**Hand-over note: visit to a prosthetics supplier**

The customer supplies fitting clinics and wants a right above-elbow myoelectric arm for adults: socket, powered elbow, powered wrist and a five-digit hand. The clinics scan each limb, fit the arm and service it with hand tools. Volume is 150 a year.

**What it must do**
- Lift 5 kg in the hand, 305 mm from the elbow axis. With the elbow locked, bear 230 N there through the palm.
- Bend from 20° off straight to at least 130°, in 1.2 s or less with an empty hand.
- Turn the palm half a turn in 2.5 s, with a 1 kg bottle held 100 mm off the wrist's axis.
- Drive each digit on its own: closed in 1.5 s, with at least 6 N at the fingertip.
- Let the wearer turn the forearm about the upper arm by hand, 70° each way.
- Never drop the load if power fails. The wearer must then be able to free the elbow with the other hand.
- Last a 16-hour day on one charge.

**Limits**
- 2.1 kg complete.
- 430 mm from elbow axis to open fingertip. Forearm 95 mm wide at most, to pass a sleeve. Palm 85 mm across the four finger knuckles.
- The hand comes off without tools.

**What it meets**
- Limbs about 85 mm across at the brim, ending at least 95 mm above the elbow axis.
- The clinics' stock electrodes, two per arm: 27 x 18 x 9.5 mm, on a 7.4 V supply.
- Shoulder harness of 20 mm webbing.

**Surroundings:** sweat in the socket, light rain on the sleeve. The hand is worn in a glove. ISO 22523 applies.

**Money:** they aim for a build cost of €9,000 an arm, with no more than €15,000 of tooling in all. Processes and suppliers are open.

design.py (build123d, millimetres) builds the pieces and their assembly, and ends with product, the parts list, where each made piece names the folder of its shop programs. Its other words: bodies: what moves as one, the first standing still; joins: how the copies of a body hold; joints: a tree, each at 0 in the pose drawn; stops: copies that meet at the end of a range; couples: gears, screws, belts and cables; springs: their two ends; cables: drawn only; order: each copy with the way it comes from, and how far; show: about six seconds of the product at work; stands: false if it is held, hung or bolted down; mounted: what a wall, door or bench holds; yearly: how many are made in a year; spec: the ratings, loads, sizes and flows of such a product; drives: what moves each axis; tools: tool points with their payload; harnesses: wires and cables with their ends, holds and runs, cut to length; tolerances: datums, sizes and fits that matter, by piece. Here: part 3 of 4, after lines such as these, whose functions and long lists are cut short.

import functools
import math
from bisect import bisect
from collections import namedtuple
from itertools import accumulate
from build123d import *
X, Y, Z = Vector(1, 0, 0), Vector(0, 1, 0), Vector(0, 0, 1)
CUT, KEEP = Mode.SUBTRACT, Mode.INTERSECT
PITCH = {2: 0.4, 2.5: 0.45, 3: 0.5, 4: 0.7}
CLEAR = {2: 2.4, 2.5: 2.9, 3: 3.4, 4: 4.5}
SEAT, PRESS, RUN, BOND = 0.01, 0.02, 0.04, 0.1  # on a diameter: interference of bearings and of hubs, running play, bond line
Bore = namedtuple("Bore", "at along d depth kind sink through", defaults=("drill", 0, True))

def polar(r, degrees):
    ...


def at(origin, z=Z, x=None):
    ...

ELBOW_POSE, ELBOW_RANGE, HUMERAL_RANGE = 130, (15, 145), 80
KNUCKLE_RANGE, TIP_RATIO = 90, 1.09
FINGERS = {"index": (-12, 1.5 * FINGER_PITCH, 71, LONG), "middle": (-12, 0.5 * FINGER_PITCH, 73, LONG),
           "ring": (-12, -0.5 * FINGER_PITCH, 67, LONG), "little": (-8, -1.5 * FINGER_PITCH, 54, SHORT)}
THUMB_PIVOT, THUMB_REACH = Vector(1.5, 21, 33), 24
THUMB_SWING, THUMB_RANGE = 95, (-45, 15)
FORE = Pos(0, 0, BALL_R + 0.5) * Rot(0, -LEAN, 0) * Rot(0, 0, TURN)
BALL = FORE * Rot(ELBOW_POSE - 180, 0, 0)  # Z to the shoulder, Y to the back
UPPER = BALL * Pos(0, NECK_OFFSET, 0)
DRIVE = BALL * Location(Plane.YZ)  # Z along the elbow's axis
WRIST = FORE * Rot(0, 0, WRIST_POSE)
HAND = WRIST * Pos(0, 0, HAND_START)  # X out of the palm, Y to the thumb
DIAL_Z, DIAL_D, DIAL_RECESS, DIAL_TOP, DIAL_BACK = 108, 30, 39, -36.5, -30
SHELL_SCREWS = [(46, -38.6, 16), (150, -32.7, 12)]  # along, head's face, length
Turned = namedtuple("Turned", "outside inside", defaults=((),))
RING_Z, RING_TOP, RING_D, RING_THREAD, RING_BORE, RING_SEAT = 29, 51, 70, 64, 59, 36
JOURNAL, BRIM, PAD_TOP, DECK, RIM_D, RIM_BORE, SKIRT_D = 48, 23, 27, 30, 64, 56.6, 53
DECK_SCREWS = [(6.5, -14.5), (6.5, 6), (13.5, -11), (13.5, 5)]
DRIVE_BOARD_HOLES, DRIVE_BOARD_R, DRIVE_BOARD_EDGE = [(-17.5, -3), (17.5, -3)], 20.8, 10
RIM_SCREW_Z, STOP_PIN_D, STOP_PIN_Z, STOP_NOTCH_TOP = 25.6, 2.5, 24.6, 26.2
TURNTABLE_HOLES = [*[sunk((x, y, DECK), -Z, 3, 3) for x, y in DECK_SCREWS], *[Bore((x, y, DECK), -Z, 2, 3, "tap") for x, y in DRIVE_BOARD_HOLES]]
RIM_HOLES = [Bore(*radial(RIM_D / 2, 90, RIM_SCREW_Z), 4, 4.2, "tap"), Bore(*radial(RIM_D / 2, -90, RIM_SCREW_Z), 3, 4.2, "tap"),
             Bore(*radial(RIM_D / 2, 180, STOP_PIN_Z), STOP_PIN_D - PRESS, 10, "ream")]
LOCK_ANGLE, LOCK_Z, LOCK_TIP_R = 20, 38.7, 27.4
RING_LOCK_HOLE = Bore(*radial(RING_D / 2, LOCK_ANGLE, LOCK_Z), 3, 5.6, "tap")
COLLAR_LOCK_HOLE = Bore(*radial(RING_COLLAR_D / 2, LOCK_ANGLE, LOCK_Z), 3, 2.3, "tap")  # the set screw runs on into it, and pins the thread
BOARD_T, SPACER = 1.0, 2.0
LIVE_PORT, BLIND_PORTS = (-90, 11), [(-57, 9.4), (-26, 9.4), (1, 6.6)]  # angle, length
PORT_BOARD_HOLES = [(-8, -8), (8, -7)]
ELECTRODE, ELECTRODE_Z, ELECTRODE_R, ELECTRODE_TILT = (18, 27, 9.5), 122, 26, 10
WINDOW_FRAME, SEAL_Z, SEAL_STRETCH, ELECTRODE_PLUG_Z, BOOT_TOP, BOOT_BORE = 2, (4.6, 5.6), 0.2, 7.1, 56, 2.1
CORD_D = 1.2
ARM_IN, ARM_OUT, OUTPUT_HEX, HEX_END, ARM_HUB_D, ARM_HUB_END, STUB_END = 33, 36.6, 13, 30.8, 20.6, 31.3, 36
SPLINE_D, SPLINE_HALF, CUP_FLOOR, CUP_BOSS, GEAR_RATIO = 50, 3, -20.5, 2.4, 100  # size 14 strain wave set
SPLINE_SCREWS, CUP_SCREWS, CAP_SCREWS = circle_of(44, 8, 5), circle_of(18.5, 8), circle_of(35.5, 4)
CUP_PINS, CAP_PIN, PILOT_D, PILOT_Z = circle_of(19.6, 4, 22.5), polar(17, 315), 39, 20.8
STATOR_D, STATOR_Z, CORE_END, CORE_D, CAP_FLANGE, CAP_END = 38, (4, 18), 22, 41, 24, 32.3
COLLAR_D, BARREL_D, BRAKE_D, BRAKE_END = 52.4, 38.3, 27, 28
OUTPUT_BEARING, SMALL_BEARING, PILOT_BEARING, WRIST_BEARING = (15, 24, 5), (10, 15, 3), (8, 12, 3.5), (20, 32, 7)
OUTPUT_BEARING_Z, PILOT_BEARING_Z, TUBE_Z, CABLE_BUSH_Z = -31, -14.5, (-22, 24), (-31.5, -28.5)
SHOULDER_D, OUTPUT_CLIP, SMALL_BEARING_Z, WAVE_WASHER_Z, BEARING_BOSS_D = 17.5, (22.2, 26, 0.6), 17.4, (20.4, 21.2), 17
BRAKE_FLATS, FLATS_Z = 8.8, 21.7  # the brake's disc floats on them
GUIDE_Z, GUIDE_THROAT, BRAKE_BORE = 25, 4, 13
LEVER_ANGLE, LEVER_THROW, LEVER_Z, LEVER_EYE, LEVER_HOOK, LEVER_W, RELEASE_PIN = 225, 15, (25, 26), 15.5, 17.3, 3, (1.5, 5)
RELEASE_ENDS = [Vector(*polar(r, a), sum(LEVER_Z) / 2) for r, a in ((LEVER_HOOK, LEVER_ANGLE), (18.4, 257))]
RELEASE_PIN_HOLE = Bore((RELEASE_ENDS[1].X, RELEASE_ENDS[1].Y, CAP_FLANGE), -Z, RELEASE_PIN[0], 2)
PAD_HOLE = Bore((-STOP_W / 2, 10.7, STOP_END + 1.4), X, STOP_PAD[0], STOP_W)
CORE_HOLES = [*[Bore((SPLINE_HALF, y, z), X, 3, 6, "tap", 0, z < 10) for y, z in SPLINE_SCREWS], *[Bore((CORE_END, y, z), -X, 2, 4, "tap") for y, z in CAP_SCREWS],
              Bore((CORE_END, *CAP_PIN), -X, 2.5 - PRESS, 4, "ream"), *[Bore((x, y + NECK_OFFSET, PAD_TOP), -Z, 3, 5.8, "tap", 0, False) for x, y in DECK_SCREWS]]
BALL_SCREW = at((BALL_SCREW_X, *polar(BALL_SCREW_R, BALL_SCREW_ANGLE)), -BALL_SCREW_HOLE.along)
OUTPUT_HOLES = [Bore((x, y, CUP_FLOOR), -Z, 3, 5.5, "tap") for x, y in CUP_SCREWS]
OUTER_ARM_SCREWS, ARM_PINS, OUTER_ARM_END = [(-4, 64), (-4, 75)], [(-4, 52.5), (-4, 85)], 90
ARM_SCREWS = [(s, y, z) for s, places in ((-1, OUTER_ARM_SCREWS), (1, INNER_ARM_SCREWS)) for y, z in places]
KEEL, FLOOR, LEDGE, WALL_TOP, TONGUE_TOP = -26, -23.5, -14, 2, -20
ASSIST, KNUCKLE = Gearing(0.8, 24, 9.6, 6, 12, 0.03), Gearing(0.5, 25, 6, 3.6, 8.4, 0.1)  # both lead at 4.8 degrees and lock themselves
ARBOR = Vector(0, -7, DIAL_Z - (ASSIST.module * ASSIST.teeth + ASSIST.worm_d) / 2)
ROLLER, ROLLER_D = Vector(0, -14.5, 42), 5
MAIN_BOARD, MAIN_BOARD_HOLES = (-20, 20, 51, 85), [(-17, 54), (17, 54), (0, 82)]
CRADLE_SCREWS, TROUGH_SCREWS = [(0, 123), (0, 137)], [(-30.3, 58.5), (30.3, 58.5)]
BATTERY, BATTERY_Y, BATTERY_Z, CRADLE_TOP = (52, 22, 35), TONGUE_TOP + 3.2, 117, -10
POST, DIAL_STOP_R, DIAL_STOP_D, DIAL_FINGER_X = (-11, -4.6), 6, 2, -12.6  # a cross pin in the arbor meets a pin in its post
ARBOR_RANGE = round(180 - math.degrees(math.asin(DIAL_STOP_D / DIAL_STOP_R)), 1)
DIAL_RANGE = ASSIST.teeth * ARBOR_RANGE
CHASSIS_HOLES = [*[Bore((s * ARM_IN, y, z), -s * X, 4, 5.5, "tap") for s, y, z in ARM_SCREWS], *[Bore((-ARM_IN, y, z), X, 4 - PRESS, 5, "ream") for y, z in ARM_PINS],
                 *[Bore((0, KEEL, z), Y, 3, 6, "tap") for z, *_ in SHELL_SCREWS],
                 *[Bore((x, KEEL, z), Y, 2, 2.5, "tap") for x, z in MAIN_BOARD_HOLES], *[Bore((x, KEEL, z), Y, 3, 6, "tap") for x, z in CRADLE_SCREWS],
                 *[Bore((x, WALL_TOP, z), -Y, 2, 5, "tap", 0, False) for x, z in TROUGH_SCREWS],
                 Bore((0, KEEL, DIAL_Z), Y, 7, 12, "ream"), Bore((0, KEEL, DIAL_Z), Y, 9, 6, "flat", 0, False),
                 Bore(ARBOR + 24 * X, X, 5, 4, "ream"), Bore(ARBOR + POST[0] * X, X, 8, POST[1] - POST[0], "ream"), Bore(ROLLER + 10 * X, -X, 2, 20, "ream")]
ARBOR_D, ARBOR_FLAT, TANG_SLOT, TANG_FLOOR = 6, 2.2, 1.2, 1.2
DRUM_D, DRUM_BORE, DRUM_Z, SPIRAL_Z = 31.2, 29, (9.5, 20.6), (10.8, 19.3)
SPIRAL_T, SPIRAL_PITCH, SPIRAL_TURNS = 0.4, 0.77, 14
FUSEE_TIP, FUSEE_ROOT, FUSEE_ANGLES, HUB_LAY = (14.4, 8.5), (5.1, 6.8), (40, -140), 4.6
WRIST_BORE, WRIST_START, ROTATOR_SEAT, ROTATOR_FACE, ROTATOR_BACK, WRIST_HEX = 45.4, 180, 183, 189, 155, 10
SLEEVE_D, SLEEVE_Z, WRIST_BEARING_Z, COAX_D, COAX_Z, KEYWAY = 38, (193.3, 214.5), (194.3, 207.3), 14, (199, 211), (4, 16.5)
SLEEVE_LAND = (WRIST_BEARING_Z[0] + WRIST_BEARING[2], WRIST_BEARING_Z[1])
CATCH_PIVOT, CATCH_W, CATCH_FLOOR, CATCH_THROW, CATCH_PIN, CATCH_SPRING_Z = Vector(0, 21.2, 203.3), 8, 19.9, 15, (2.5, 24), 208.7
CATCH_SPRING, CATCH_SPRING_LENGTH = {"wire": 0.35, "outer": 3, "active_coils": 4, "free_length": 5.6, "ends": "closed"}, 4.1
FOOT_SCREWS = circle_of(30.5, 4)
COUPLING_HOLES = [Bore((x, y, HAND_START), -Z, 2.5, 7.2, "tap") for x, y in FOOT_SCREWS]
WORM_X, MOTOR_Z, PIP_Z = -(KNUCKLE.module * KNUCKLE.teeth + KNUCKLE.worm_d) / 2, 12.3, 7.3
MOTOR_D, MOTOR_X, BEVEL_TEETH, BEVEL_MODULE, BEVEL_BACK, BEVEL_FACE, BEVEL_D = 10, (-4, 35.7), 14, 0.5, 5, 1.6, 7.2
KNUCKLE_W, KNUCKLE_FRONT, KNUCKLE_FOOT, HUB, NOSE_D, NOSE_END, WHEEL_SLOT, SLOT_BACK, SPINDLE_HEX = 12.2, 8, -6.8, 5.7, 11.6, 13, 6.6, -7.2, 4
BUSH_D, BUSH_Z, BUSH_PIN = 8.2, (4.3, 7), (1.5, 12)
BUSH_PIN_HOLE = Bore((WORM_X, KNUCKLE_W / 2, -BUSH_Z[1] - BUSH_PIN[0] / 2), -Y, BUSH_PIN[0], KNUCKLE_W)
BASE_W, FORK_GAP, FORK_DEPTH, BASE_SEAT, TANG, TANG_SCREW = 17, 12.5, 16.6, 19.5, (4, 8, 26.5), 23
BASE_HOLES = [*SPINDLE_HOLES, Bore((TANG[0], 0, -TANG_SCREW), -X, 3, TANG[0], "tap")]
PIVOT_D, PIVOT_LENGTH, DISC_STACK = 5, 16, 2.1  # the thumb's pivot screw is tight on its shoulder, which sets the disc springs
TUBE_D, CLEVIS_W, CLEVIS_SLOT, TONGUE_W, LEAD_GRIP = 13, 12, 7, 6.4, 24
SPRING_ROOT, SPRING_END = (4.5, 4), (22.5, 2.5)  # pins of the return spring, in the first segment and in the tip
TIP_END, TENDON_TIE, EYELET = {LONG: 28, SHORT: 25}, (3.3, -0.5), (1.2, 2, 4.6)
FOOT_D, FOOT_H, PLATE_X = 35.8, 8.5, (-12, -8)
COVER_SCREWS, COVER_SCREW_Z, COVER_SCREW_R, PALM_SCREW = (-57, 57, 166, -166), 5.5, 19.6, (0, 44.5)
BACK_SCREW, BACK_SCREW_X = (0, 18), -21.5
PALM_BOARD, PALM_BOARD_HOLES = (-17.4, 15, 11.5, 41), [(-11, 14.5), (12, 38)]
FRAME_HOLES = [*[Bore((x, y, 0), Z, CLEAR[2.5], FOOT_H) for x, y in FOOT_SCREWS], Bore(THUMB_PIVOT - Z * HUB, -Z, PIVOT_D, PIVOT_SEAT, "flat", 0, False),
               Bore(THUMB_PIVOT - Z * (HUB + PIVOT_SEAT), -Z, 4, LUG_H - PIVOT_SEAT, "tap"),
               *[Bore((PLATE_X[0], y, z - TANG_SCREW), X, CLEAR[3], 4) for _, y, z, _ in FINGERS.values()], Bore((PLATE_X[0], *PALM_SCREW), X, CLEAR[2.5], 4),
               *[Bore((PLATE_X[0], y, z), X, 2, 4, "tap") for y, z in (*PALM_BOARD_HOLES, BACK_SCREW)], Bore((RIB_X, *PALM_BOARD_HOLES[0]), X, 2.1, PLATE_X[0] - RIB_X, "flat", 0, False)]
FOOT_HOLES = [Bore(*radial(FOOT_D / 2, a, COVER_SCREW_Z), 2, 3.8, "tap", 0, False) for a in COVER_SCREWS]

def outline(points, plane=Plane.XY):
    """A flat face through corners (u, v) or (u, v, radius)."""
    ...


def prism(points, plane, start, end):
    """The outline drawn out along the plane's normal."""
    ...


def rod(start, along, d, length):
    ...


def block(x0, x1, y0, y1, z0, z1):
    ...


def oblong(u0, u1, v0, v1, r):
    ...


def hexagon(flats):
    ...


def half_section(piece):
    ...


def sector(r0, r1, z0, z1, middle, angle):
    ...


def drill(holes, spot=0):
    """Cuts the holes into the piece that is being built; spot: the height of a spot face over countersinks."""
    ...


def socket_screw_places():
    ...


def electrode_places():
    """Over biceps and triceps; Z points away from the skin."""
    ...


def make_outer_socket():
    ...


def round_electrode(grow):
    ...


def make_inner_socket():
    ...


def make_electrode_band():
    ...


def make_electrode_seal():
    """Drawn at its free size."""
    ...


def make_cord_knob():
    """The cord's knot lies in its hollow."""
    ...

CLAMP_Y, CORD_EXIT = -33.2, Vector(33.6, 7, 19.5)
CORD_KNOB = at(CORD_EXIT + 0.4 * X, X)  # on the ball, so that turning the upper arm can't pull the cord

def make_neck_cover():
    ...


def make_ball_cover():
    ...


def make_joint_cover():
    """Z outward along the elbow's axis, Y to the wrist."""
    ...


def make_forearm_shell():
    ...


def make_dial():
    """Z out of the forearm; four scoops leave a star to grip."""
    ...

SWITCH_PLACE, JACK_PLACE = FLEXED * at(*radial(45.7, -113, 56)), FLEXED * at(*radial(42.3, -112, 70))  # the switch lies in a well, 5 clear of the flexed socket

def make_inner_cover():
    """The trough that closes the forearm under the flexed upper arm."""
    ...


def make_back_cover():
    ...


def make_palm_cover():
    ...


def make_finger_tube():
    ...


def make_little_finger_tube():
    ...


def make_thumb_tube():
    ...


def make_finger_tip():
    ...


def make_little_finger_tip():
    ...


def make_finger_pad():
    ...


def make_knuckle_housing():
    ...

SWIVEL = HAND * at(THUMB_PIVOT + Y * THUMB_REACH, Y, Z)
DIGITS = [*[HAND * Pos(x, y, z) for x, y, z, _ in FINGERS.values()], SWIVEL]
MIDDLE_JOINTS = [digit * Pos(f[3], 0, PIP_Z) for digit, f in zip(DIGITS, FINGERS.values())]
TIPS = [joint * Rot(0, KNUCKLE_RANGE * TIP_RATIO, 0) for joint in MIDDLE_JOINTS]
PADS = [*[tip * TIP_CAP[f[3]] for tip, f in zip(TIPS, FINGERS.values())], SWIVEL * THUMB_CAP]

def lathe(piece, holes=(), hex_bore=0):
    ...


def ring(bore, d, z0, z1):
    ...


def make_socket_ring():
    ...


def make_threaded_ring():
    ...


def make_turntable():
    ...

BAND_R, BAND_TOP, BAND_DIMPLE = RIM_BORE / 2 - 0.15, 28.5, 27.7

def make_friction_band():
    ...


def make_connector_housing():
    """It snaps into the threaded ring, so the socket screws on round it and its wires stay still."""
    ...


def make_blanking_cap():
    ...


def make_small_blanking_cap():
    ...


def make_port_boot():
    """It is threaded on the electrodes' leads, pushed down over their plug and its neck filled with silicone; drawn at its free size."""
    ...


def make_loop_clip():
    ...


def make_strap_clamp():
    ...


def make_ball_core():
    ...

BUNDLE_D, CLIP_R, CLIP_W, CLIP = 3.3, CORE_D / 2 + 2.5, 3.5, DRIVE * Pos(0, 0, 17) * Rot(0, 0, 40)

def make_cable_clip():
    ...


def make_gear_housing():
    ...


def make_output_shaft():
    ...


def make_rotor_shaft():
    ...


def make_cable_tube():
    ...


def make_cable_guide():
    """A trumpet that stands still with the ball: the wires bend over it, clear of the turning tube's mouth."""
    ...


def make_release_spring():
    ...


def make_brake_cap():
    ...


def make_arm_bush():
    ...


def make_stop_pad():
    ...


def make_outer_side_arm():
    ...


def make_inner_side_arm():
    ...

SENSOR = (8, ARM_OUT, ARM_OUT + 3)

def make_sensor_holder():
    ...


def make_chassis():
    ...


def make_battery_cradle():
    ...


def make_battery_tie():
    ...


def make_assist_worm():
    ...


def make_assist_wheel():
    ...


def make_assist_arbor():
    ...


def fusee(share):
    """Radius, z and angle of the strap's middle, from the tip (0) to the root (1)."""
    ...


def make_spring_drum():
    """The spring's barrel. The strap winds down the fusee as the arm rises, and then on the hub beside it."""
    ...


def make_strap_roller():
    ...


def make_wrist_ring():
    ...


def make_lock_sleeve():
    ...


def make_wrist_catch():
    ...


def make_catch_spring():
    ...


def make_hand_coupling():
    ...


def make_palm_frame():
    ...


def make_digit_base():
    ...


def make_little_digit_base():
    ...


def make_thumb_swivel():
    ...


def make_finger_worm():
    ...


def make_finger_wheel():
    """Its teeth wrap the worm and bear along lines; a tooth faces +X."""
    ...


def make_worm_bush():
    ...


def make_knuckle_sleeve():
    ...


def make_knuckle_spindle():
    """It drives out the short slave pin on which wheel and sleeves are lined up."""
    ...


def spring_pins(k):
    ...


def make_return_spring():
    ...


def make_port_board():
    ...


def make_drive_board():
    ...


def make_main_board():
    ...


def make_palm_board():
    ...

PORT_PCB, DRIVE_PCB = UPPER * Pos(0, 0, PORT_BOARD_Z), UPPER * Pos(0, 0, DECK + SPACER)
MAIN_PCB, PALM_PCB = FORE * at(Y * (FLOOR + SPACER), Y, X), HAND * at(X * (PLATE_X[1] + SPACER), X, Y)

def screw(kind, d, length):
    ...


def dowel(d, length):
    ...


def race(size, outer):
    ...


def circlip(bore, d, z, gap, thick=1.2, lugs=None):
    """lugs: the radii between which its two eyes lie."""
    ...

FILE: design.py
def make_circular_spline():
    return lathe(Turned([(SPLINE_D - PRESS, -SPLINE_HALF, 0.3), (SPLINE_D - PRESS, SPLINE_HALF, 0.3)], [(38 + RUN, -SPLINE_HALF, 0.3), (38 + RUN, -1.8), (36, -1.8), (36, SPLINE_HALF)]),
                 [Bore((x, y, -SPLINE_HALF), Z, 3.5, 6) for x, y in SPLINE_SCREWS])


def make_flexspline():
    # the hub is drilled to order, for eight screws and four dowels round the cable's way; retaining compound fills the dowels' play
    top = CUP_FLOOR + CUP_BOSS
    return lathe(Turned([(24, CUP_FLOOR), (24, top - 0.5), (35.2, top - 0.5), (35.2, -1.8), (35.8, -1.8), (35.8, SPLINE_HALF)], [(11 + PRESS, CUP_FLOOR, 0.3), (11 + PRESS, top), (34.4, top), (34.4, SPLINE_HALF)]),
                 [Bore((x, y, CUP_FLOOR), Z, d, 3) for d, places in ((CLEAR[3], CUP_SCREWS), (2.05, CUP_PINS)) for x, y in places])


def make_brake_disc():
    with BuildPart() as part:
        add(rod(Z * (CORE_END + 0.3), Z, 24, 2))
        add(rod(Z * 20, Z, 10 + RUN, 6) & block(-6, 6, -BRAKE_FLATS / 2 - 0.02, BRAKE_FLATS / 2 + 0.02, 20, 26), mode=CUT)
    return part.part


def make_brake_magnet():
    d = BRAKE_D - RUN
    return lathe(Turned([(d, CORE_END), (d, LEVER_Z[0] - 0.05), (24, LEVER_Z[0] - 0.05), (24, LEVER_Z[1] + 0.05), (d, LEVER_Z[1] + 0.05), (d, BRAKE_END, 0.3)], [(24.6, CORE_END), (24.6, 24.45), (BRAKE_BORE, 24.45), (BRAKE_BORE, BRAKE_END)]))


def make_brake_lever():
    """The brake's hand release: a cam ring that lifts the armature."""
    with BuildPart() as part:
        add([ring(24.1, 26.6, *LEVER_Z), prism(oblong(12.5, LEVER_HOOK + 1, -LEVER_W / 2, LEVER_W / 2, 0.5), Plane.XY, *LEVER_Z).rotate(Axis.Z, LEVER_ANGLE)])
        drill([Bore((*polar(r, LEVER_ANGLE), LEVER_Z[0]), Z, d, 1) for r, d in ((LEVER_EYE, 1.5), (LEVER_HOOK, 0.8))])
    return part.part


def make_release_pin():
    """The spring's hook lies in its neck."""
    (d, length), neck = RELEASE_PIN, sum(LEVER_Z) / 2
    return lathe(Turned([(d, CORE_END, 0.15), (d, neck - 0.4), (d / 2, neck - 0.4), (d / 2, neck + 0.4), (d, neck + 0.4), (d, CORE_END + length, 0.15)]))


def make_spiral_spring():
    """It winds up as the strap is drawn off the drum."""
    eye, pitch, thick, turns = ARBOR_D / 2, SPIRAL_PITCH, SPIRAL_T, SPIRAL_TURNS
    with BuildPart() as part:
        for k in range(2 * turns + 1):
            r = eye + k * pitch / 2
            add(sector(r, r + thick, *SPIRAL_Z, -90 - 180 * k, 180).translate(X * (k % 2) * pitch / 2))
        add([block(TANG_FLOOR + 0.1, eye + thick, -TANG_SLOT / 2, thick - TANG_SLOT / 2, *SPIRAL_Z), block(-15.5, -eye - turns * pitch - 0.2, -thick, 0, *SPIRAL_Z)])
    return part.part


def make_rotator_case():
    with BuildPart() as part:
        revolve(half_section(Turned([(25, ROTATOR_BACK, 0.5), (25, ROTATOR_SEAT - 9), (28.8, ROTATOR_SEAT - 9, 0.5), (28.8, ROTATOR_SEAT), (33.9, ROTATOR_SEAT, 0.3), (33.9, ROTATOR_FACE)])), Axis.Z)
        add(block(10, KEYWAY[1] - 0.2, 0.03 - KEYWAY[0] / 2, KEYWAY[0] / 2 - 0.03, WRIST_START, ROTATOR_SEAT))
        drill([Bore(Z * ROTATOR_FACE, -Z, 8, 8)])
    return part.part


def make_rotator_output():
    with BuildPart() as part:
        add([rod(Z * (ROTATOR_FACE - 7.9), Z, 8 - RUN, 9), prism(hexagon(WRIST_HEX - 0.1), Plane.XY, ROTATOR_FACE + 0.1, COAX_Z[0] - 0.5), rod(Z * (COAX_Z[0] - 1), Z, 6, 12)])
    return part.part


def make_mitre_gear():
    """Its cone's apex is the origin; a tooth faces +X."""
    step, pitch_r, rim = 360 / BEVEL_TEETH, BEVEL_MODULE * BEVEL_TEETH / 2, BEVEL_D / 2
    tip, root = (Vector(pitch_r, -pitch_r) + Vector(polar(h * BEVEL_MODULE, 45)) for h in (1, -1.5))  # at the heel
    toe = 1 - BEVEL_FACE / (pitch_r * math.sqrt(2))
    gap = [polar(r * pitch_r, step * (0.5 + s * w)) for s in (-1, 1) for r, w in ((0.775, 0.2), (1, 0.29), (1.29, 0.45))[::-s]]
    with BuildPart() as part:
        revolve(outline([(1, -BEVEL_BACK), (root.X, -BEVEL_BACK), (root.X, root.Y), (rim, rim - 2 * pitch_r), *((p.X, p.Y) for p in (tip * (rim / tip.X), tip * toe, root * toe)), (1, root.Y * toe)], Plane.XZ), Axis.Z)
        space = Solid.make_loft([Wire.make_polygon([Vector(x, y, -pitch_r) * k for x, y in gap]) for k in (0.55, 1.2)], True)
        add([space.rotate(Axis.Z, step * k) for k in range(BEVEL_TEETH)], mode=CUT)
    return part.part


def make_gearmotor():
    with BuildPart() as part:
        add(rod(Z * MOTOR_X[0], Z, MOTOR_D - RUN, MOTOR_X[1] - MOTOR_X[0]))
        drill([Bore(Z * MOTOR_X[0], Z, 2 + PRESS + RUN, 4)])
    return part.part


def make_electrode():
    _, h, t = ELECTRODE
    with BuildPart() as part:
        add(prism(round_electrode(0), Plane.XY, -0.6, t - 1))
        add(block(-2.1, 2.1, -h / 2, 3 - h / 2, ELECTRODE_PLUG_Z - 0.9, ELECTRODE_PLUG_Z + 0.9), mode=CUT)  # the socket of its lead
        add([prism(oblong(-6, 6, y - 2, y + 2, 1.5), Plane.XY, -1, 0) for y in (-8.5, 0, 8.5)])
    return part.part


def make_battery():
    with BuildPart() as part:
        add(prism(oblong(-BATTERY[0] / 2, BATTERY[0] / 2, 0, BATTERY[1], 3), Plane.XY, 0, BATTERY[2]))
    return part.part


def make_shoulder_screw():
    with BuildPart() as part:
        revolve(half_section(Turned([(4, -PIVOT_LENGTH - 5, 0.4), (4, -PIVOT_LENGTH), (PIVOT_D - RUN, -PIVOT_LENGTH), (PIVOT_D - RUN, 0), (9, 0), (9, 4, 0.3)])), Axis.Z)
        add(prism(hexagon(2.5), Plane.XY, 1.5, 5), mode=CUT)
    return part.part


# ================================================================ where the copies stand
ARMS = FORE * Location(Plane.YZ)
ASSIST_AXIS, DIAL_AXIS = FORE * at(ARBOR, X, Z), FORE * at(Z * DIAL_Z, -Y, X)
WORMS = [digit * Pos(WORM_X, 0, 0) for digit in DIGITS]
MOTORS = [digit * at(Z * MOTOR_Z, X, -Z) for digit in DIGITS]
AXLES = [digit * at((0, 0, 0), Y, -X) for digit in DIGITS]
CLAMP = UPPER * at((0, CLAMP_Y, RIM_SCREW_Z), -Y, X)
LOOP_CLIP = DRIVE_PCB * at((-4.8, -6.2, BOARD_T + 1.62), X, Z)
BOARD_POSTS = [*[DRIVE_PCB * Pos(x, y) for x, y in DRIVE_BOARD_HOLES], *[MAIN_PCB * Pos(x, -z) for x, z in MAIN_BOARD_HOLES], *[PALM_PCB * Pos(y, z) for y, z in PALM_BOARD_HOLES]]
TANG_SIDES = [-1 if x == PLATE_X[0] else 1 for x, *_ in FINGERS.values()]

if __name__ == "__main__":
    once = functools.cache(lambda make, *sizes: make(*sizes))
    assembly = Compound(children=[
        UPPER * make_outer_socket(),  # Outer socket-1
        UPPER * make_inner_socket(),  # Inner socket-1
        *[UPPER * place * screw("TAPPING", 3.5, 8) for place in socket_screw_places()],  # Socket screw
        *[UPPER * place * once(make_electrode) for place in electrode_places()],  # Electrode
        *[UPPER * place * Pos(0, 0, ELECTRODE[2] - 1) * once(make_electrode_band) for place in electrode_places()],  # Electrode band
        *[UPPER * place * Pos(0, 0, SEAL_Z[0]) * once(make_electrode_seal) for place in electrode_places()],  # Electrode seal
        UPPER * make_socket_ring(),  # Socket ring-1
        BALL * CORD_KNOB * make_cord_knob(),  # Cord knob-1
        UPPER * make_connector_housing(),  # Connector housing-1
        *[UPPER * Rot(0, 0, a) * once(make_blanking_cap) for a, _ in BLIND_PORTS[:2]],  # Blanking cap
        UPPER * Rot(0, 0, BLIND_PORTS[2][0]) * make_small_blanking_cap(),  # Small blanking cap-1
        UPPER * Rot(0, 0, LIVE_PORT[0]) * make_port_boot(),  # Port boot-1
        PORT_PCB * make_port_board(),  # Port board-1
        *[PORT_PCB * at((x, y, 0), -Z) * screw("TAPPING", 2.2, 5.5) for x, y in PORT_BOARD_HOLES],  # Port board screw
        UPPER * make_threaded_ring(),  # Threaded ring-1
        UPPER * at((*polar(LOCK_TIP_R + 8, LOCK_ANGLE), LOCK_Z), -RING_LOCK_HOLE.along) * screw("ISO4026", 3, 8),  # Ring lock screw-1
        UPPER * make_turntable(),  # Turntable-1
        UPPER * circlip(45.5, 51.5, 36.1, 6),  # Turntable circlip-1
        UPPER * make_friction_band(),  # Friction band-1
        UPPER * at((0, BAND_DIMPLE + 5, RIM_SCREW_Z), Y) * screw("ISO4026", 4, 5),  # Friction screw-1
        UPPER * at((-RIM_D / 2, 0, STOP_PIN_Z), X) * dowel(STOP_PIN_D, 10),  # Rotation stop pin-1
        *[UPPER * Pos(x, y, DECK) * screw("ISO10642", 3, 8) for x, y in DECK_SCREWS],  # Turntable screw
        DRIVE_PCB * make_drive_board(),  # Drive board-1
        LOOP_CLIP * make_loop_clip(),  # Loop clip-1
        BALL * make_ball_core(),  # Ball core-1
        CLIP * make_cable_clip(),  # Cable clip-1
        BALL * make_neck_cover(),  # Neck cover-1
        BALL * make_ball_cover(),  # Ball cover-1
        BALL * BALL_SCREW * screw("ISO10642", 2, 6),  # Ball cover screw-1
        CLAMP * make_strap_clamp(),  # Strap clamp-1
        CLAMP * Pos(0, 0, 2) * screw("ISO7380", 3, 8),  # Clamp screw-1
        DRIVE * ring(24, STATOR_D - RUN, *STATOR_Z),  # Elbow stator-1
        DRIVE * ring(11.5, 23.4, 5.5, 16.5),  # Elbow rotor-1
        DRIVE * make_rotor_shaft(),  # Rotor shaft-1
        DRIVE * ring(13, 34.2, -3.3, SPLINE_HALF),  # Wave generator-1
        ARMS * make_flexspline(),  # Flexspline-1
        DRIVE * make_circular_spline(),  # Circular spline-1
        ARMS * make_output_shaft(),  # Output shaft-1
        DRIVE * make_cable_tube(),  # Cable tube-1
        DRIVE * make_cable_guide(),  # Cable guide-1
        ARMS * ring(BUNDLE_D, 6.5, *CABLE_BUSH_Z),  # Cable bush-1
        *[ARMS * Pos(x, y, CUP_FLOOR + CUP_BOSS) * screw("ISO4762", 3, 6) for x, y in CUP_SCREWS],  # Flexspline screw
        *[ARMS * Pos(x, y, CUP_FLOOR + CUP_BOSS - 6) * dowel(2, 6) for x, y in CUP_PINS],  # Flexspline pin
        DRIVE * make_gear_housing(),  # Gear housing-1
        *[DRIVE * at((x, y, -6), -Z) * screw("ISO4762", 3, 14) for x, y in SPLINE_SCREWS],  # Housing screw
        DRIVE * Pos(0, 0, OUTPUT_BEARING_Z) * race(OUTPUT_BEARING, True),  # Output bearing outer-1
        DRIVE * Pos(0, 0, OUTPUT_BEARING_Z) * race(OUTPUT_BEARING, False),  # Output bearing inner-1
        DRIVE * circlip(*OUTPUT_CLIP[:2], OUTPUT_BEARING_Z + OUTPUT_BEARING[2], 20, OUTPUT_CLIP[2]),  # Output circlip-1
        DRIVE * Pos(0, 0, PILOT_BEARING_Z) * race(PILOT_BEARING, True),  # Pilot bearing outer-1
        DRIVE * Pos(0, 0, PILOT_BEARING_Z) * race(PILOT_BEARING, False),  # Pilot bearing inner-1
        DRIVE * Pos(0, 0, SMALL_BEARING_Z) * race(SMALL_BEARING, True),  # Small bearing outer-1
        DRIVE * Pos(0, 0, SMALL_BEARING_Z) * race(SMALL_BEARING, False),  # Small bearing inner-1
        DRIVE * ring(12.4, 14.7, *WAVE_WASHER_Z),  # Wave washer-1
        DRIVE * make_brake_disc(),  # Brake disc-1
        DRIVE * make_brake_magnet(),  # Brake magnet-1
        DRIVE * make_brake_lever(),  # Brake lever-1
        DRIVE * make_brake_cap(),  # Brake cap-1
        DRIVE * Pos(*RELEASE_PIN_HOLE.at[:2]) * make_release_pin(),  # Release pin-1
        DRIVE * at(RELEASE_ENDS[1], RELEASE_ENDS[0] - RELEASE_ENDS[1]) * Pos(0, 0, RELEASE_PIN[0] / 2) * make_release_spring(),  # Release spring-1
        DRIVE * Pos(*CAP_PIN, CAP_FLANGE - 5.8) * dowel(2.5, 6),  # Cap pin-1
        *[DRIVE * Pos(x, y, CAP_FLANGE) * screw("ISO10642", 2, 5) for x, y in CAP_SCREWS],  # Cap screw
        DRIVE * Pos(0, 0, STUB_END - 2) * ring(0, 4 - RUN, 0, 2),  # Encoder magnet-1
        ARMS * make_outer_side_arm(),  # Outer side arm-1
        ARMS * make_inner_side_arm(),  # Inner side arm-1
        ARMS * make_arm_bush(),  # Arm bush-1
        ARMS * at((0, *PAD_HOLE.at[1:]), X) * make_stop_pad(),  # Stop pad-1
        *[ARMS * at((y, z, s * ARM_OUT), s * Z) * screw("ISO10642", 4, 8) for s, y, z in ARM_SCREWS],  # Arm screw
        *[ARMS * Pos(y, z, -ARM_OUT) * dowel(4, 8) for y, z in ARM_PINS],  # Arm pin
        ARMS * make_sensor_holder(),  # Sensor holder-1
        ARMS * ring(0, *SENSOR),  # Elbow encoder-1
        *[FORE * at((0, 0, 0), s * X, s * Y) * once(make_joint_cover) for s in (-1, 1)],  # Joint cover
        FORE * make_chassis(),  # Chassis-1
        FORE * make_forearm_shell(),  # Forearm shell-1
        FORE * at((0, SHELL_SCREWS[0][1], SHELL_SCREWS[0][0]), -Y) * screw("ISO10642", 3, SHELL_SCREWS[0][2]),  # Long shell screw-1
        FORE * at((0, SHELL_SCREWS[1][1], SHELL_SCREWS[1][0]), -Y) * screw("ISO10642", 3, SHELL_SCREWS[1][2]),  # Short shell screw-1
        FORE * make_inner_cover(),  # Inner cover-1
        *[FORE * at((x, WALL_TOP + 1.5, z), Y) * screw("ISO4762", 2, 5) for x, z in TROUGH_SCREWS],  # Inner cover screw
        FORE * SWITCH_PLACE * lathe(Turned([(6, -9), (6, -1), (8, -1), (8, 0.7), (12, 0.7), (12, 2.2, 0.4)])),  # Power switch-1
        FORE * JACK_PLACE * lathe(Turned([(6, -11), (6, -1), (8, -1), (8, 0, 0.3)]), [Bore((0, 0, 0), -Z, 3.6, 8)]),  # Charging socket-1
        MAIN_PCB * make_main_board(),  # Main board-1
        FORE * make_battery_cradle(),  # Battery cradle-1
        *[FORE * at((x, TONGUE_TOP + 2, z), Y) * screw("ISO10642", 3, 8) for x, z in CRADLE_SCREWS],  # Cradle screw
        FORE * Pos(0, BATTERY_Y, BATTERY_Z) * make_battery(),  # Battery-1
        FORE * make_battery_tie(),  # Battery tie-1
        DIAL_AXIS * make_dial(),  # Dial-1
        DIAL_AXIS * ring(5 - PRESS, 6 + PRESS, 21.8, 25.8),  # Slip coupling-1
        FORE * at((0, ARBOR.Y, DIAL_Z), Y, -Z) * make_assist_worm(),  # Assist worm-1
        DIAL_AXIS * circlip(6.4, 8.4, 20.12, 10, 0.6),  # Worm circlip-1
        ASSIST_AXIS * make_assist_wheel(),  # Assist wheel-1
        ASSIST_AXIS * make_assist_arbor(),  # Assist arbor-1
        ASSIST_AXIS * at((0, -3.5, DIAL_FINGER_X), Y) * dowel(DIAL_STOP_D, 10),  # Dial stop pin-1
        ASSIST_AXIS * Pos(0, -DIAL_STOP_R, POST[1] - 10) * dowel(DIAL_STOP_D, 10),  # Dial stop pin-2
        ASSIST_AXIS * Pos(0, 0, 28.12) * ring(3.2, 7, 0, 0.6),  # Arbor clip-1
        ASSIST_AXIS * make_spring_drum(),  # Spring drum-1
        ASSIST_AXIS * make_spiral_spring(),  # Spiral spring-1
        ASSIST_AXIS * lathe(Turned([(DRUM_BORE - BOND, 19.5), (DRUM_BORE - BOND, DRUM_Z[1]), (9, DRUM_Z[1]), (9, 23.2)], [(6, 19.5), (6, 23.2)])),  # Damper rotor-1
        ASSIST_AXIS * lathe(Turned([(13.4, 21), (13.4, 24)], [(9.1, 21), (9.1, 23.3), (6.4, 23.3), (6.4, 24)])),  # Damper case-1
        FORE * at(ROLLER, X) * make_strap_roller(),  # Strap roller-1
        FORE * at(ROLLER - 10 * X, X) * dowel(2, 20),  # Roller pin-1
        FORE * make_wrist_ring(),  # Wrist ring-1
        FORE * make_rotator_case(),  # Rotator case-1
        WRIST * make_rotator_output(),  # Rotator output-1
        FORE * circlip(30.5, 35.7, ROTATOR_FACE, 30, 1.5, (12.45, 16)),  # Rotator circlip-1
        FORE * make_wrist_catch(),  # Wrist catch-1
        FORE * at(CATCH_PIVOT - X * CATCH_PIN[1] / 2, X) * dowel(*CATCH_PIN),  # Catch pin-1
        FORE * at((0, CATCH_FLOOR, CATCH_SPRING_Z), Y) * make_catch_spring(),  # Catch spring-1
        FORE * make_lock_sleeve(),  # Lock sleeve-1
        *[FORE * Pos(0, 0, z) * race(WRIST_BEARING, True) for z in WRIST_BEARING_Z],  # Wrist bearing outer
        *[FORE * Pos(0, 0, z) * race(WRIST_BEARING, False) for z in WRIST_BEARING_Z],  # Wrist bearing inner
        WRIST * make_hand_coupling(),  # Hand coupling-1
        WRIST * circlip(19, 23.4, WRIST_BEARING_Z[0] - 1.25, 12, 1.2, (10, 13.5)),  # Coupling circlip-1
        WRIST * lathe(Turned([(COAX_D - BOND, COAX_Z[0], 0.4), (COAX_D - BOND, COAX_Z[1])]), [Bore(Z * COAX_Z[0], Z, 6 + RUN, 11.3)]),  # Coaxial bush-1
        HAND * make_palm_frame(),  # Palm frame-1
        *[HAND * Pos(x, y, FOOT_H) * screw("ISO4762", 2.5, 14) for x, y in FOOT_SCREWS],  # Foot screw
        PALM_PCB * make_palm_board(),  # Palm board-1
        *[post * once(ring, 2.2, 4, -SPACER, 0) for post in BOARD_POSTS],  # Board spacer
        *[post * Pos(0, 0, BOARD_T) * screw("ISO4762", 2, 5) for post in BOARD_POSTS],  # Board screw
        HAND * make_back_cover(),  # Back cover-1
        HAND * make_palm_cover(),  # Palm cover-1
        *[HAND * Rot(0, 0, a) * at((COVER_SCREW_R, 0, COVER_SCREW_Z), X) * screw("ISO10642", 2, 5) for a in COVER_SCREWS],  # Hand cover screw
        HAND * at((PLATE_X[1] + 3, *PALM_SCREW), X) * screw("TAPPING", 2.2, 13),  # Palm screw-1
        HAND * at((BACK_SCREW_X, *BACK_SCREW), -X) * screw("ISO10642", 2, 12),  # Back screw-1
        *[digit * Rot(0, 0, 180) * once(make_digit_base) for digit in DIGITS[:3]],  # Digit base
        DIGITS[3] * make_little_digit_base(),  # Little digit base-1
        *[digit * at((-4 * s, 0, -TANG_SCREW), -s * X) * screw("ISO7380", 3, 8) for digit, s in zip(DIGITS, TANG_SIDES)],  # Digit screw
        SWIVEL * make_thumb_swivel(),  # Thumb swivel-1
        HAND * Pos(THUMB_PIVOT + Z * HUB) * ring(5.2, 10, 0, DISC_STACK),  # Thumb disc springs-1
        HAND * Pos(THUMB_PIVOT + Z * (HUB + DISC_STACK)) * make_shoulder_screw(),  # Thumb pivot screw-1
        *[digit * once(make_knuckle_housing) for digit in DIGITS],  # Knuckle housing
        *[axle * once(make_finger_wheel) for axle in AXLES],  # Knuckle wheel
        *[axle * once(make_knuckle_spindle) for axle in AXLES],  # Knuckle spindle
        *[axle * Pos(0, 0, z) * once(make_knuckle_sleeve) for axle in AXLES for z in (-6.18, 3.28)],  # Knuckle sleeve
        *[place * once(make_finger_worm) for place in WORMS],  # Knuckle worm
        *[place * Rot(a, 0, 0) * once(make_worm_bush) for place in WORMS for a in (180, 0)],  # Worm bush
        *[digit * at((WORM_X, -BUSH_PIN[1] / 2, BUSH_PIN_HOLE.at[2]), Y) * dowel(*BUSH_PIN) for digit in DIGITS],  # Bush pin
        *[place * Pos(0, 0, MOTOR_Z) * turn * once(make_mitre_gear) for place in WORMS for turn in (Pos(), at((0, 0, 0), -X, -Z) * Rot(0, 0, 180 / BEVEL_TEETH))],  # Mitre gear
        *[place * once(make_gearmotor) for place in MOTORS],  # Digit gearmotor
        *[place * once(ring, 0, 2 + PRESS, MOTOR_X[0] - 2.7, MOTOR_X[0] + 3.9) for place in MOTORS],  # Gearmotor shaft
        *[digit * once(make_finger_tube) for digit in DIGITS[:3]],  # Finger tube
        DIGITS[3] * make_little_finger_tube(),  # Little finger tube-1
        SWIVEL * make_thumb_tube(),  # Thumb tube-1
        *[tip * once(make_finger_tip) for tip in TIPS[:3]],  # Finger tip
        TIPS[3] * make_little_finger_tip(),  # Little finger tip-1
        *[place * once(make_finger_pad) for place in PADS[:4]],  # Finger pad
        PADS[4] * once(make_finger_pad),  # Thumb pad-1
        *[joint * at(-Y * CLEVIS_W / 2, Y) * dowel(2, CLEVIS_W) for joint in MIDDLE_JOINTS],  # Middle joint pin
        *[joint * at((SPRING_ROOT[0], -5, SPRING_ROOT[1]), Y) * dowel(1, 10) for joint in MIDDLE_JOINTS],  # Anchor pin
        *[tip * at((SPRING_END[0], -4, SPRING_END[1]), Y) * dowel(1, 8) for tip in TIPS],  # Tip pin
        *[tip * at((TENDON_TIE[0], -EYELET[2] / 2, TENDON_TIE[1]), Y) * once(ring, *EYELET[:2], 0, EYELET[2]) for tip in TIPS],  # Tendon eyelet
        *[at(a, b - a) * Pos(0, 0, 0.5) * once(make_return_spring) for a, b in map(spring_pins, range(4))],  # Return spring
    ])


# ================================================================ the product
def spot(frame, *point):
    return [round(v, 3) for v in (frame * Pos(*point)).position]


def way(frame, direction):
    return [round(v, 6) for v in (frame * Pos(Vector(direction).normalized())).position - frame.position]


def copies(name, *numbers):
    return [f"{name}-{k}" for k in numbers or (1,)]


def first(name, count):
    return copies(name, *range(1, count + 1))


def single(names):
    return [f"{name}-1" for name in names.split(", ")]


def put(names, frame=None, direction=None, travel=40):
    names = (single(names) if names[0] != "@" else [names]) if isinstance(names, str) else names
    return {"put": names, "from": way(frame, direction), "travel": travel} if frame else {"put": names}


def steer(name, frame, *moves):
    return {**put(name), "path": [[Vector(move).length * v for v in way(frame, move)] for move in moves]}


def hinge(name, on, moves, frame, axis, **more):
    return {"name": name, "type": "hinge", "on": on, "moves": moves, "at": spot(frame), "axis": way(frame, axis), **more}


def thread(d, pitch, start, end, male=False):
    return {"male": male, "d": d, "pitch": pitch, "from": list(start), "to": list(end)}


def tapped(holes):
    return [thread(h.d, PITCH[h.d], Vector(h.at), Vector(h.at) + Vector(h.along) * h.depth) for h in holes if h.kind == "tap"]


TAN, SKIN, BLACK, ANODISED = "#cc9262 paint", "#cc9262 plastic", "#17181b paint", "black anodised"
ALU, STAINLESS, ALLOY, BRONZE = "aluminium 7075-T6", "stainless steel 303", "alloy steel 42CrMo4", "phosphor bronze"
MADE = [("Outer socket, Neck cover, Ball cover, Joint cover, Forearm shell, Inner cover, Connector housing, Cord knob", "PA12", TAN),
        ("Back cover, Palm cover, Finger tube, Little finger tube, Thumb tube, Finger tip, Little finger tip", "PA12", BLACK),
        ("Dial", "PA12", "#c4c4c8 paint"), ("Inner socket", "PA12", "white paint"), ("Sensor holder, Battery cradle, Spring drum, Cable clip, Loop clip, Cable guide", "PA12", "white plastic"),
        ("Socket ring, Threaded ring, Turntable, Wrist ring, Ball core, Gear housing, Brake cap, Chassis, Strap clamp", ALU, "aluminium"),
        ("Lock sleeve, Wrist catch, Palm frame, Digit base, Little digit base, Thumb swivel, Knuckle housing", ALU, ANODISED),
        ("Hand coupling, Rotor shaft, Knuckle spindle, Assist worm, Assist arbor", STAINLESS, "stainless steel"), ("Cable tube", "stainless steel 304", "stainless steel"),
        ("Output shaft, Outer side arm, Inner side arm", ALLOY, "nickel"), ("Knuckle wheel, Knuckle sleeve, Worm bush, Arm bush, Assist wheel, Friction band", BRONZE, "bronze"),
        ("Knuckle worm", "stainless steel 420", "stainless steel"),  # hardened and polished; it runs on its bronze wheel in moly grease
        ("Electrode band, Electrode seal", "rubber NBR", "grey rubber"), ("Port boot", "silicone", "grey rubber"),
        ("Strap roller", "acetal (POM)", "white plastic"), ("Stop pad", "rubber NBR", "black rubber"), ("Finger pad, Thumb pad", "rubber NBR", "black rubber"),
        ("Blanking cap, Small blanking cap", "rubber EPDM", SKIN),  # tan rubber
        ("Return spring, Catch spring, Release spring", "stainless steel 304", "stainless steel"), ("Port board, Drive board, Main board, Palm board", "FR4", "green plastic")]

THREADS = {"Socket ring": [thread(RING_THREAD, 1, Z * RING_Z, Z * 34), *tapped([RING_LOCK_HOLE])],
           "Threaded ring": [thread(RING_THREAD, 1, Z * RING_Z, Z * RING_SEAT, True), *tapped([COLLAR_LOCK_HOLE])],
           "Turntable": tapped(TURNTABLE_HOLES + RIM_HOLES), "Ball core": tapped(CORE_HOLES), "Output shaft": tapped(OUTPUT_HOLES), "Chassis": tapped(CHASSIS_HOLES),
           "Hand coupling": tapped(COUPLING_HOLES), "Palm frame": tapped(FRAME_HOLES + FOOT_HOLES), "Digit base": tapped(BASE_HOLES), "Little digit base": tapped(BASE_HOLES),
           "Thumb pivot screw": [thread(4, PITCH[4], -PIVOT_LENGTH * Z, -(PIVOT_LENGTH + 5) * Z, True)]}
STANDARD = {"Socket screw": "TAPPING 3.5x8", "Port board screw": "TAPPING 2.2x5.5", "Palm screw": "TAPPING 2.2x13", "Friction screw": "ISO4026 M4x5",
            "Turntable screw, Cradle screw": "ISO10642 M3x8", "Long shell screw": "ISO10642 M3x16", "Short shell screw": "ISO10642 M3x12", "Arm screw": "ISO10642 M4x8",
            "Cap screw, Hand cover screw": "ISO10642 M2x5", "Ring lock screw": "ISO4026 M3x8", "Clamp screw, Digit screw": "ISO7380 M3x8", "Flexspline screw": "ISO4762 M3x6",
            "Housing screw": "ISO4762 M3x14", "Foot screw": "ISO4762 M2.5x14", "Board screw, Inner cover screw": "ISO4762 M2x5",
            "Roller pin": "ISO2338 2x20", "Middle joint pin": "ISO2338 2x12", "Anchor pin": "ISO2338 1x10", "Tip pin": "ISO2338 1x8", "Arbor clip": "DIN6799 3.2",
            "Ball cover screw": "ISO10642 M2x6", "Back screw": "ISO10642 M2x12", "Catch pin": "ISO2338 2.5x24",
            "Output bearing outer, Output bearing inner": "BEARING 6802", "Wrist bearing outer, Wrist bearing inner": "BEARING 6804"}
# what it is sold as, finish, the grams of each of its parts
UNITS = [("frameless brushless motor 38 x 14, 7.4 V 50 W, 0.22 N m at 7.5 A, with Hall sensors", "copper", {"Elbow stator": 58, "Elbow rotor": 24}),
         ("strain wave reducer set, size 14, 100:1, high torque", "steel", {"Circular spline": 40, "Flexspline": 16, "Wave generator": 34}),
         ("spring-applied tooth brake 27 x 6, 0.5 N m, 7.2 V 3 W, with release lever", "blackened steel", {"Brake magnet": 13, "Brake lever": 1, "Brake disc": 6}),
         ("absolute magnetic encoder 8 mm, 3.3 V, analogue output", "aluminium", {"Elbow encoder": 1}), ("diametral magnet 4 x 2", "nickel", {"Encoder magnet": 0.2}),
         ("ball bearing MR128 8x12x3.5", "steel", {"Pilot bearing outer": 0.7, "Pilot bearing inner": 0.4}),
         ("ball bearing 6700 10x15x3", "steel", {"Small bearing outer": 0.9, "Small bearing inner": 0.5}),
         ("electric wrist rotator, gear motor 7.2 V 4 W, 13.5 rpm, 1.5 N m, self-locking, with four-pole slip ring post", "black plastic", {"Rotator case": 84, "Rotator output": 12}),
         ("four-pole coaxial slip ring bush 14 x 12, 3 A", "black plastic", {"Coaxial bush": 3.5}),
         ("coreless DC gear motor 10 mm, 7.4 V 3 W, 2.4 mN m at 0.7 A, planetary 64:1, with suppression capacitor", "steel", {"Digit gearmotor": 17, "Gearmotor shaft": 0.2}),
         ("case-hardened steel mitre gear, 16MnCr5 at 58 HRC, module 0.5, 14 teeth, bore 2", "steel", {"Mitre gear": 0.45}),
         ("heavy-duty coiled pin ISO 8748 1.5 x 12", "blackened steel", {"Bush pin": 0.13}),
         ("myoelectric electrode 27 x 18 x 9.5, 4.8 to 8.4 V", "grey plastic", {"Electrode": 4.5}),
         ("lithium-ion battery 7.4 V 1.9 Ah, 15 A, with protection, balancer and thermistor", "blue plastic", {"Battery": 88}),
         ("releasable nylon cable tie 3.6 x 200", "black plastic", {"Battery tie": 0.8}), ("stainless tubular eyelet 2 x 1.2 x 4.6 with rounded mouths", "stainless steel", {"Tendon eyelet": 0.07}),
         ("latching push switch 6 mm, 12 V 0.1 A, with LED", SKIN, {"Power switch": 1.5}), ("DC charging socket 3.5 x 1.35, 12 V 1 A", "black plastic", {"Charging socket": 1.5}),
         ("spiral power spring 8.5 x 0.4 x 780, 0.33 N m", "steel", {"Spiral spring": 21}), ("rotary fluid damper, 0.03 N m", "black plastic", {"Damper rotor": 1.5, "Damper case": 1}),
         ("tolerance ring 5 x 6 x 4, slips at 0.1 N m", "stainless steel", {"Slip coupling": 0.2}), ("slit silicone cable bush 6.5 x 3.3 x 3", "black rubber", {"Cable bush": 0.1}),
         ("nylon spacer 4 x 2.2 x 2", "white plastic", {"Board spacer": 0.05}),
         ("spiral retaining ring for a 48 shaft", "stainless steel", {"Turntable circlip": 4}), ("circlip DIN 472 34", "blackened steel", {"Rotator circlip": 3}),
         ("circlip DIN 471 20", "blackened steel", {"Coupling circlip": 1.3}), ("shoulder screw 5 x 16, M4", "blackened steel", {"Thumb pivot screw": 4.5}),
         ("spiral retaining ring for a 7 shaft", "stainless steel", {"Worm circlip": 0.1}), ("hardened dowel pin ISO 8734 2.5 x 10", "steel", {"Rotation stop pin": 0.4}),
         ("hardened dowel pin ISO 8734 2 x 6", "steel", {"Flexspline pin": 0.15}), ("hardened dowel pin ISO 8734 2 x 10", "steel", {"Dial stop pin": 0.25}),
         ("hardened dowel pin ISO 8734 2.5 x 6", "steel", {"Cap pin": 0.23}), ("hardened dowel pin ISO 8734 4 x 8", "steel", {"Arm pin": 0.8}),
         ("spiral retaining ring for a 25 bore", "stainless steel", {"Output circlip": 0.6}), ("grooved pin with neck DIN 1469 1.5 x 5", "stainless steel", {"Release pin": 0.06}),
         ("wave spring washer 14.7 x 12.4, 1.6 high when free, 25 N at 0.8", "steel", {"Wave washer": 0.1}),
         ("disc spring washers DIN 2093 A 10, two nested pairs in series, 2.5 high when free", "blackened steel", {"Thumb disc springs": 0.9})]

pieces = {name: {"folder": name.lower().replace(" ", "_"), "material": material, "finish": finish} for names, material, finish in MADE for name in names.split(", ")}
pieces |= {name: {"bought": size} for names, size in STANDARD.items() for name in names.split(", ")}
pieces |= {name: {"bought": sold, "finish": finish, "grams": grams} for sold, finish, parts in UNITS for name, grams in parts.items()}
pieces["Thumb pad"]["folder"] = "finger_pad"
for name in ("Long shell screw", "Short shell screw", "Hand cover screw", "Back screw", "Ball cover screw", "Clamp screw", "Friction screw", "Middle joint pin"):
    pieces[name]["finish"] = "stainless steel"
pieces["Socket screw"]["finish"] = "blackened steel"
pieces["Cable bush"]["material"] = "silicone"
pieces["Battery tie"] |= {"flexible": True, "material": "PA6"}
for name, threads in THREADS.items():
    pieces[name]["threads"] = threads
for name in ("Turntable circlip", "Rotator circlip", "Coupling circlip", "Worm circlip", "Output circlip", "Spiral spring"):
    pieces[name] |= {"flexible": True, "material": "spring steel"}

bodies = {
    "socket": [],
    "ball": [*single("Turntable, Turntable circlip, Friction band, Friction screw, Rotation stop pin, Drive board, Loop clip, Ball core, Cable clip, Neck cover, Ball cover, Strap clamp, Clamp screw, Elbow stator, "
                     "Circular spline, Gear housing, Output bearing outer, Small bearing outer, Brake magnet, Brake cap, Cap pin, Encoder magnet, Ball cover screw, "
                     "Output circlip, Wave washer, Cable guide, Release pin, Release spring, Cord knob"),
             *first("Turntable screw", 4), *first("Housing screw", 8), *first("Cap screw", 4), *first("Board spacer", 2), *first("Board screw", 2)],
    "elbow rotor": single("Elbow rotor, Rotor shaft, Wave generator, Pilot bearing outer, Small bearing inner, Brake disc"), "brake lever": single("Brake lever"),
    "forearm": [*single("Flexspline, Output shaft, Cable tube, Cable bush, Output bearing inner, Pilot bearing inner, Outer side arm, Inner side arm, Stop pad, Sensor holder, Elbow encoder, Chassis, "
                        "Forearm shell, Long shell screw, Short shell screw, Inner cover, Power switch, Charging socket, Main board, Battery cradle, Battery, Damper case, Roller pin, Wrist ring, "
                        "Rotator case, Rotator circlip, Lock sleeve, Catch pin, Catch spring, Arm bush, Battery tie"), "Dial stop pin-2",
                *first("Flexspline screw", 8), *first("Flexspline pin", 4), *first("Arm screw", 5), *first("Arm pin", 2), *first("Joint cover", 2),
                *first("Inner cover screw", 2), *first("Cradle screw", 2), *first("Wrist bearing outer", 2), *copies("Board spacer", 3, 4, 5), *copies("Board screw", 3, 4, 5)],
    "dial": single("Dial, Slip coupling, Assist worm, Worm circlip"), "arbor": single("Assist wheel, Assist arbor, Arbor clip, Dial stop pin"), "drum": single("Spring drum, Damper rotor, Spiral spring"),
    "roller": single("Strap roller"), "catch": single("Wrist catch"),
    "hand": [*single("Rotator output, Hand coupling, Coupling circlip, Coaxial bush, Palm frame, Palm board, Back cover, Palm cover, Palm screw, Back screw, Little digit base, Thumb disc springs, Thumb pivot screw"),
             *first("Wrist bearing inner", 2), *first("Foot screw", 4), *copies("Board spacer", 6, 7), *copies("Board screw", 6, 7), *first("Hand cover screw", 4), *first("Digit base", 3),
             *first("Digit screw", 4), *first("Knuckle wheel", 4), *first("Knuckle spindle", 4), *first("Knuckle sleeve", 8)],
    "thumb swivel": ["Thumb swivel-1", "Knuckle wheel-5", "Knuckle spindle-5", *copies("Knuckle sleeve", 9, 10)]}

# The wave generator, mitre gears, worm bushes, knuckle spindles and dowels are pressed with retaining compound
# Screws in metal have medium thread lock; the friction screw, which is set, has a nylon patch
joins = [[*single(pair), how] for how, pairs in {
    "glue": ("Socket ring, Outer socket", "Elbow stator, Ball core", "Elbow rotor, Rotor shaft", "Brake magnet, Brake cap", "Encoder magnet, Brake cap", "Stop pad, Inner side arm",
             "Sensor holder, Inner side arm", "Elbow encoder, Sensor holder", "Power switch, Inner cover", "Charging socket, Inner cover",
             "Damper case, Chassis", "Cable tube, Output shaft", "Wrist ring, Forearm shell", "Coaxial bush, Hand coupling", "Cable clip, Ball core", "Loop clip, Drive board", "Damper rotor, Spring drum",
             "Catch pin, Forearm shell", "Cable guide, Brake magnet"),
    "press": ("Rotation stop pin, Turntable", "Wave generator, Rotor shaft", "Output bearing outer, Gear housing", "Output bearing inner, Output shaft",
              "Pilot bearing outer, Rotor shaft", "Small bearing inner, Rotor shaft", "Release pin, Brake cap",
              "Slip coupling, Assist worm", "Dial, Slip coupling", "Outer side arm, Output shaft", "Roller pin, Chassis", "Cable bush, Output shaft", "Small blanking cap, Connector housing",
              "Arm bush, Inner side arm", "Cap pin, Ball core", "Dial stop pin, Assist arbor", "Port boot, Connector housing"),
    "tie": ("Battery tie, Battery", "Battery tie, Battery cradle"),
    "snap": ("Connector housing, Threaded ring", "Turntable circlip, Turntable", "Rotator circlip, Wrist ring", "Coupling circlip, Hand coupling", "Arbor clip, Assist arbor",
             "Worm circlip, Assist worm", "Output circlip, Gear housing", "Ball cover, Gear housing", "Ball cover, Ball core", "Joint cover, Outer side arm")}.items() for pair in pairs]
joins += [["Joint cover-2", "Inner side arm-1", "snap"], *[[c, "Chassis-1", "press"] for c in (*first("Arm pin", 2), "Dial stop pin-2")], *[[c, "Output shaft-1", "press"] for c in first("Flexspline pin", 4)],
          *[[f"Electrode band-{k}", c, "glue"] for k in (1, 2) for c in (f"Electrode-{k}", "Inner socket-1")], *[[c, "Inner socket-1", "glue"] for c in first("Electrode seal", 2)],
          *[[c, "Connector housing-1", "press"] for c in first("Blanking cap", 2)], ["Wrist bearing outer-1", "Lock sleeve-1", "press"], ["Wrist bearing inner-2", "Hand coupling-1", "press"]]

OPEN = {f"{name} knuckle": -KNUCKLE_RANGE for name in FINGERS}
# The elbow's range is the controller's; its padded lug meets the brake cap STOP_SPARE beyond.
joints = [hinge("upper arm rotation", "socket", "ball", UPPER * Pos(0, 0, 32), Z, range=[-HUMERAL_RANGE, HUMERAL_RANGE], holds_by=["Friction band-1", "Threaded ring-1"]),
          hinge("elbow", "ball", "forearm", FORE, -X, range=[a - ELBOW_POSE for a in ELBOW_RANGE]), hinge("elbow motor", "ball", "elbow rotor", FORE, -X),
          hinge("assist dial", "forearm", "dial", FORE * Pos(0, LEDGE, DIAL_Z), Y, range=[-DIAL_RANGE, DIAL_RANGE]), hinge("assist arbor", "forearm", "arbor", ASSIST_AXIS, Z, range=[-ARBOR_RANGE, ARBOR_RANGE]),
          hinge("assist drum", "forearm", "drum", ASSIST_AXIS * Pos(0, 0, 14), Z), hinge("strap roller", "forearm", "roller", FORE * Pos(ROLLER), X),
          hinge("wrist", "forearm", "hand", FORE * Pos(0, 0, sum(SLEEVE_LAND) / 2), Z), hinge("wrist catch", "forearm", "catch", FORE * Pos(CATCH_PIVOT), X, range=[0, CATCH_THROW]),
          hinge("lock release", "ball", "brake lever", DRIVE * Pos(0, 0, sum(LEVER_Z) / 2), -Z, range=[0, LEVER_THROW]),
          hinge("thumb swing", "hand", "thumb swivel", HAND * Pos(THUMB_PIVOT), -Z, range=[0, THUMB_SWING], after=OPEN, holds_by=["Thumb disc springs-1", "Thumb swivel-1"])]
# The drum's ratio, 2 with the arm hanging and 6.5 with it level, is given as its mean
couples = [{"follows": "elbow motor", "drive": "elbow", "ratio": -GEAR_RATIO, "between": single("Wave generator, Flexspline"), "unit": True},
           {"follows": "assist arbor", "drive": "assist dial", "ratio": 1 / ASSIST.teeth, "between": single("Assist wheel, Assist worm")},
           {"follows": "assist drum", "drive": "elbow", "ratio": 4.5, "cable": True}]
# Fully wound, the lift assist gives 0.6 N m with the arm hanging and 1.4 of the forearm's own 1.6 with it level; the dial takes off up to a third.
# The wrist's "brake" is its self-locking gear
drives = [{"joint": "elbow", "by": single("Elbow stator, Elbow rotor"), "rated": 15, "peak": 18, "speed": 135, "brake": True},
          {"joint": "wrist", "by": single("Rotator case, Rotator output"), "rated": 1.5, "peak": 2.5, "speed": 81, "brake": True}]
springs = [{"copy": "Spiral spring-1", "from": ["arbor", spot(ASSIST_AXIS, 2, -0.4, 15)], "to": ["drum", spot(ASSIST_AXIS, -15.2, -0.2, 15)]},  # wound 1.7 turns before the strap is tied
           {"copy": "Release spring-1", "from": ["ball", spot(DRIVE, RELEASE_ENDS[1])], "to": ["brake lever", spot(DRIVE, RELEASE_ENDS[0])]},
           {"copy": "Catch spring-1", "from": ["forearm", spot(FORE, 0, CATCH_FLOOR, CATCH_SPRING_Z)], "to": ["catch", spot(FORE, 0, CATCH_FLOOR + CATCH_SPRING_LENGTH, CATCH_SPRING_Z)]}]
# Supply: the battery gives 7.4 V, 15 A at most, through a slow 12 A fuse and the main switch's MOSFET; all drives together take 10.7 A rated and 13.2 A peak.
#   3.3 V, 25 mA: a regulator each on the main, the port and the palm board.  5 V, 30 mA: the regulator of the drive board.
# Charging, 9 to 12 V in: the main board's charger gives 0.25 A up to 8.4 V, watches the pack's thermistor, lights the switch and shuts the drives off.
# Elbow motor, 7.5 A rated and 9.4 A peak: three-phase bridge on the drive board, by "Motor phases"; its Hall sensors by "Hall sensors"; the board is fed (slow 8 A fuse) and led by "Elbow".
# Brake, 0.4 A: 1 A fuse and MOSFET on the drive board, by "Brake"; it has a line of its own, so the motor holds the load while it opens and shuts.
# Encoder: converter input on the main board, by "Elbow encoder".
# Wrist rotator, 1 A peak: H-bridge on the main board, by "Wrist", which also feeds the hand (2.1 A, limited to 2.4 A) through a 3 A fuse, the slip ring and "Hand".
# Five digit motors, 0.7 A rated and 1 A peak each, through gearing that passes 26 %: H-bridges on the palm board, by "Index motor" to "Thumb motor".
# Two electrodes, 1 mA each, by "Electrodes": the port board (0.25 A fuse) reads them and the drive board's shunt amplifier, and sends the numbers by "Turntable loop" and "Elbow".
# The arm is tuned through the port board's radio; a sounder on the main board tells the chosen joint and a low battery.
# The power switch cuts all drives, and the brake then closes.
STRAP_ON_HUB = [(*polar(FUSEE_ROOT[0] + 0.2, a), HUB_LAY + max(0, a - 70) / 150 * (FUSEE_ROOT[1] - HUB_LAY)) for a in range(-105, 220, 30)]
STRAP_ON_FUSEE = [(*polar(r + 0.2, a), z) for r, z, a in (fusee(k / 12) for k in range(12, 0, -1))]
cables = [  # the lifting strap, a round braid here, which lies on the ball as the arm extends, and the cord that frees the lock
    {"d": CORD_D, "finish": "white fabric",
     "through": [["ball", spot(CLAMP, 0, -5.4, 0.7)], ["forearm", spot(FORE, 0, ROLLER.Y - 2.6, ROLLER.Z - 2.6)], ["forearm", spot(FORE, 1, ROLLER.Y - 3.3, ROLLER.Z + 0.6)],
                 ["forearm", spot(ASSIST_AXIS, *STRAP_ON_HUB[0])], *[["drum", spot(ASSIST_AXIS, *p)] for p in STRAP_ON_HUB[1:] + STRAP_ON_FUSEE]]},
    {"d": CORD_D, "finish": "white fabric",
     "through": [["brake lever", spot(DRIVE, *polar(LEVER_EYE, LEVER_ANGLE), LEVER_Z[1])], *[["ball", spot(DRIVE, *polar(r, a), z)] for r, a, z in ((15.8, 195, 26), (16.5, 170, 26), (16.8, 145, 26), (17.5, 120, 26), (19.3, 97, 27.5))],
                 ["ball", spot(BALL, CORD_EXIT - 2.5 * X), way(BALL, X)],
                 *[["ball", spot(BALL * CORD_KNOB, 0, 0, z), way(BALL * CORD_KNOB, Z)] for z in (0, 8)]]}]

# The five digits are alike up to the middle joint.
NAMES = [*FINGERS, "thumb"]
TUBES, TIP_COPIES = [*first("Finger tube", 3), "Little finger tube-1", "Thumb tube-1"], [*first("Finger tip", 3), "Little finger tip-1"]
FORKS = [*first("Digit base", 3), "Little digit base-1", "Thumb swivel-1"]
stops = [*[{"joint": "upper arm rotation", "at": s * HUMERAL_RANGE, "between": single("Rotation stop pin, Threaded ring")} for s in (-1, 1)],
         *[{"joint": "assist arbor", "at": s * ARBOR_RANGE, "between": first("Dial stop pin", 2)} for s in (-1, 1)],
         *[{"joint": "lock release", "at": a, "between": single("Brake lever, Brake cap")} for a in (0, LEVER_THROW)],
         *[{"joint": "wrist catch", "at": a, "between": single("Wrist catch, Wrist ring")} for a in (0, CATCH_THROW)]]
digit_groups = []
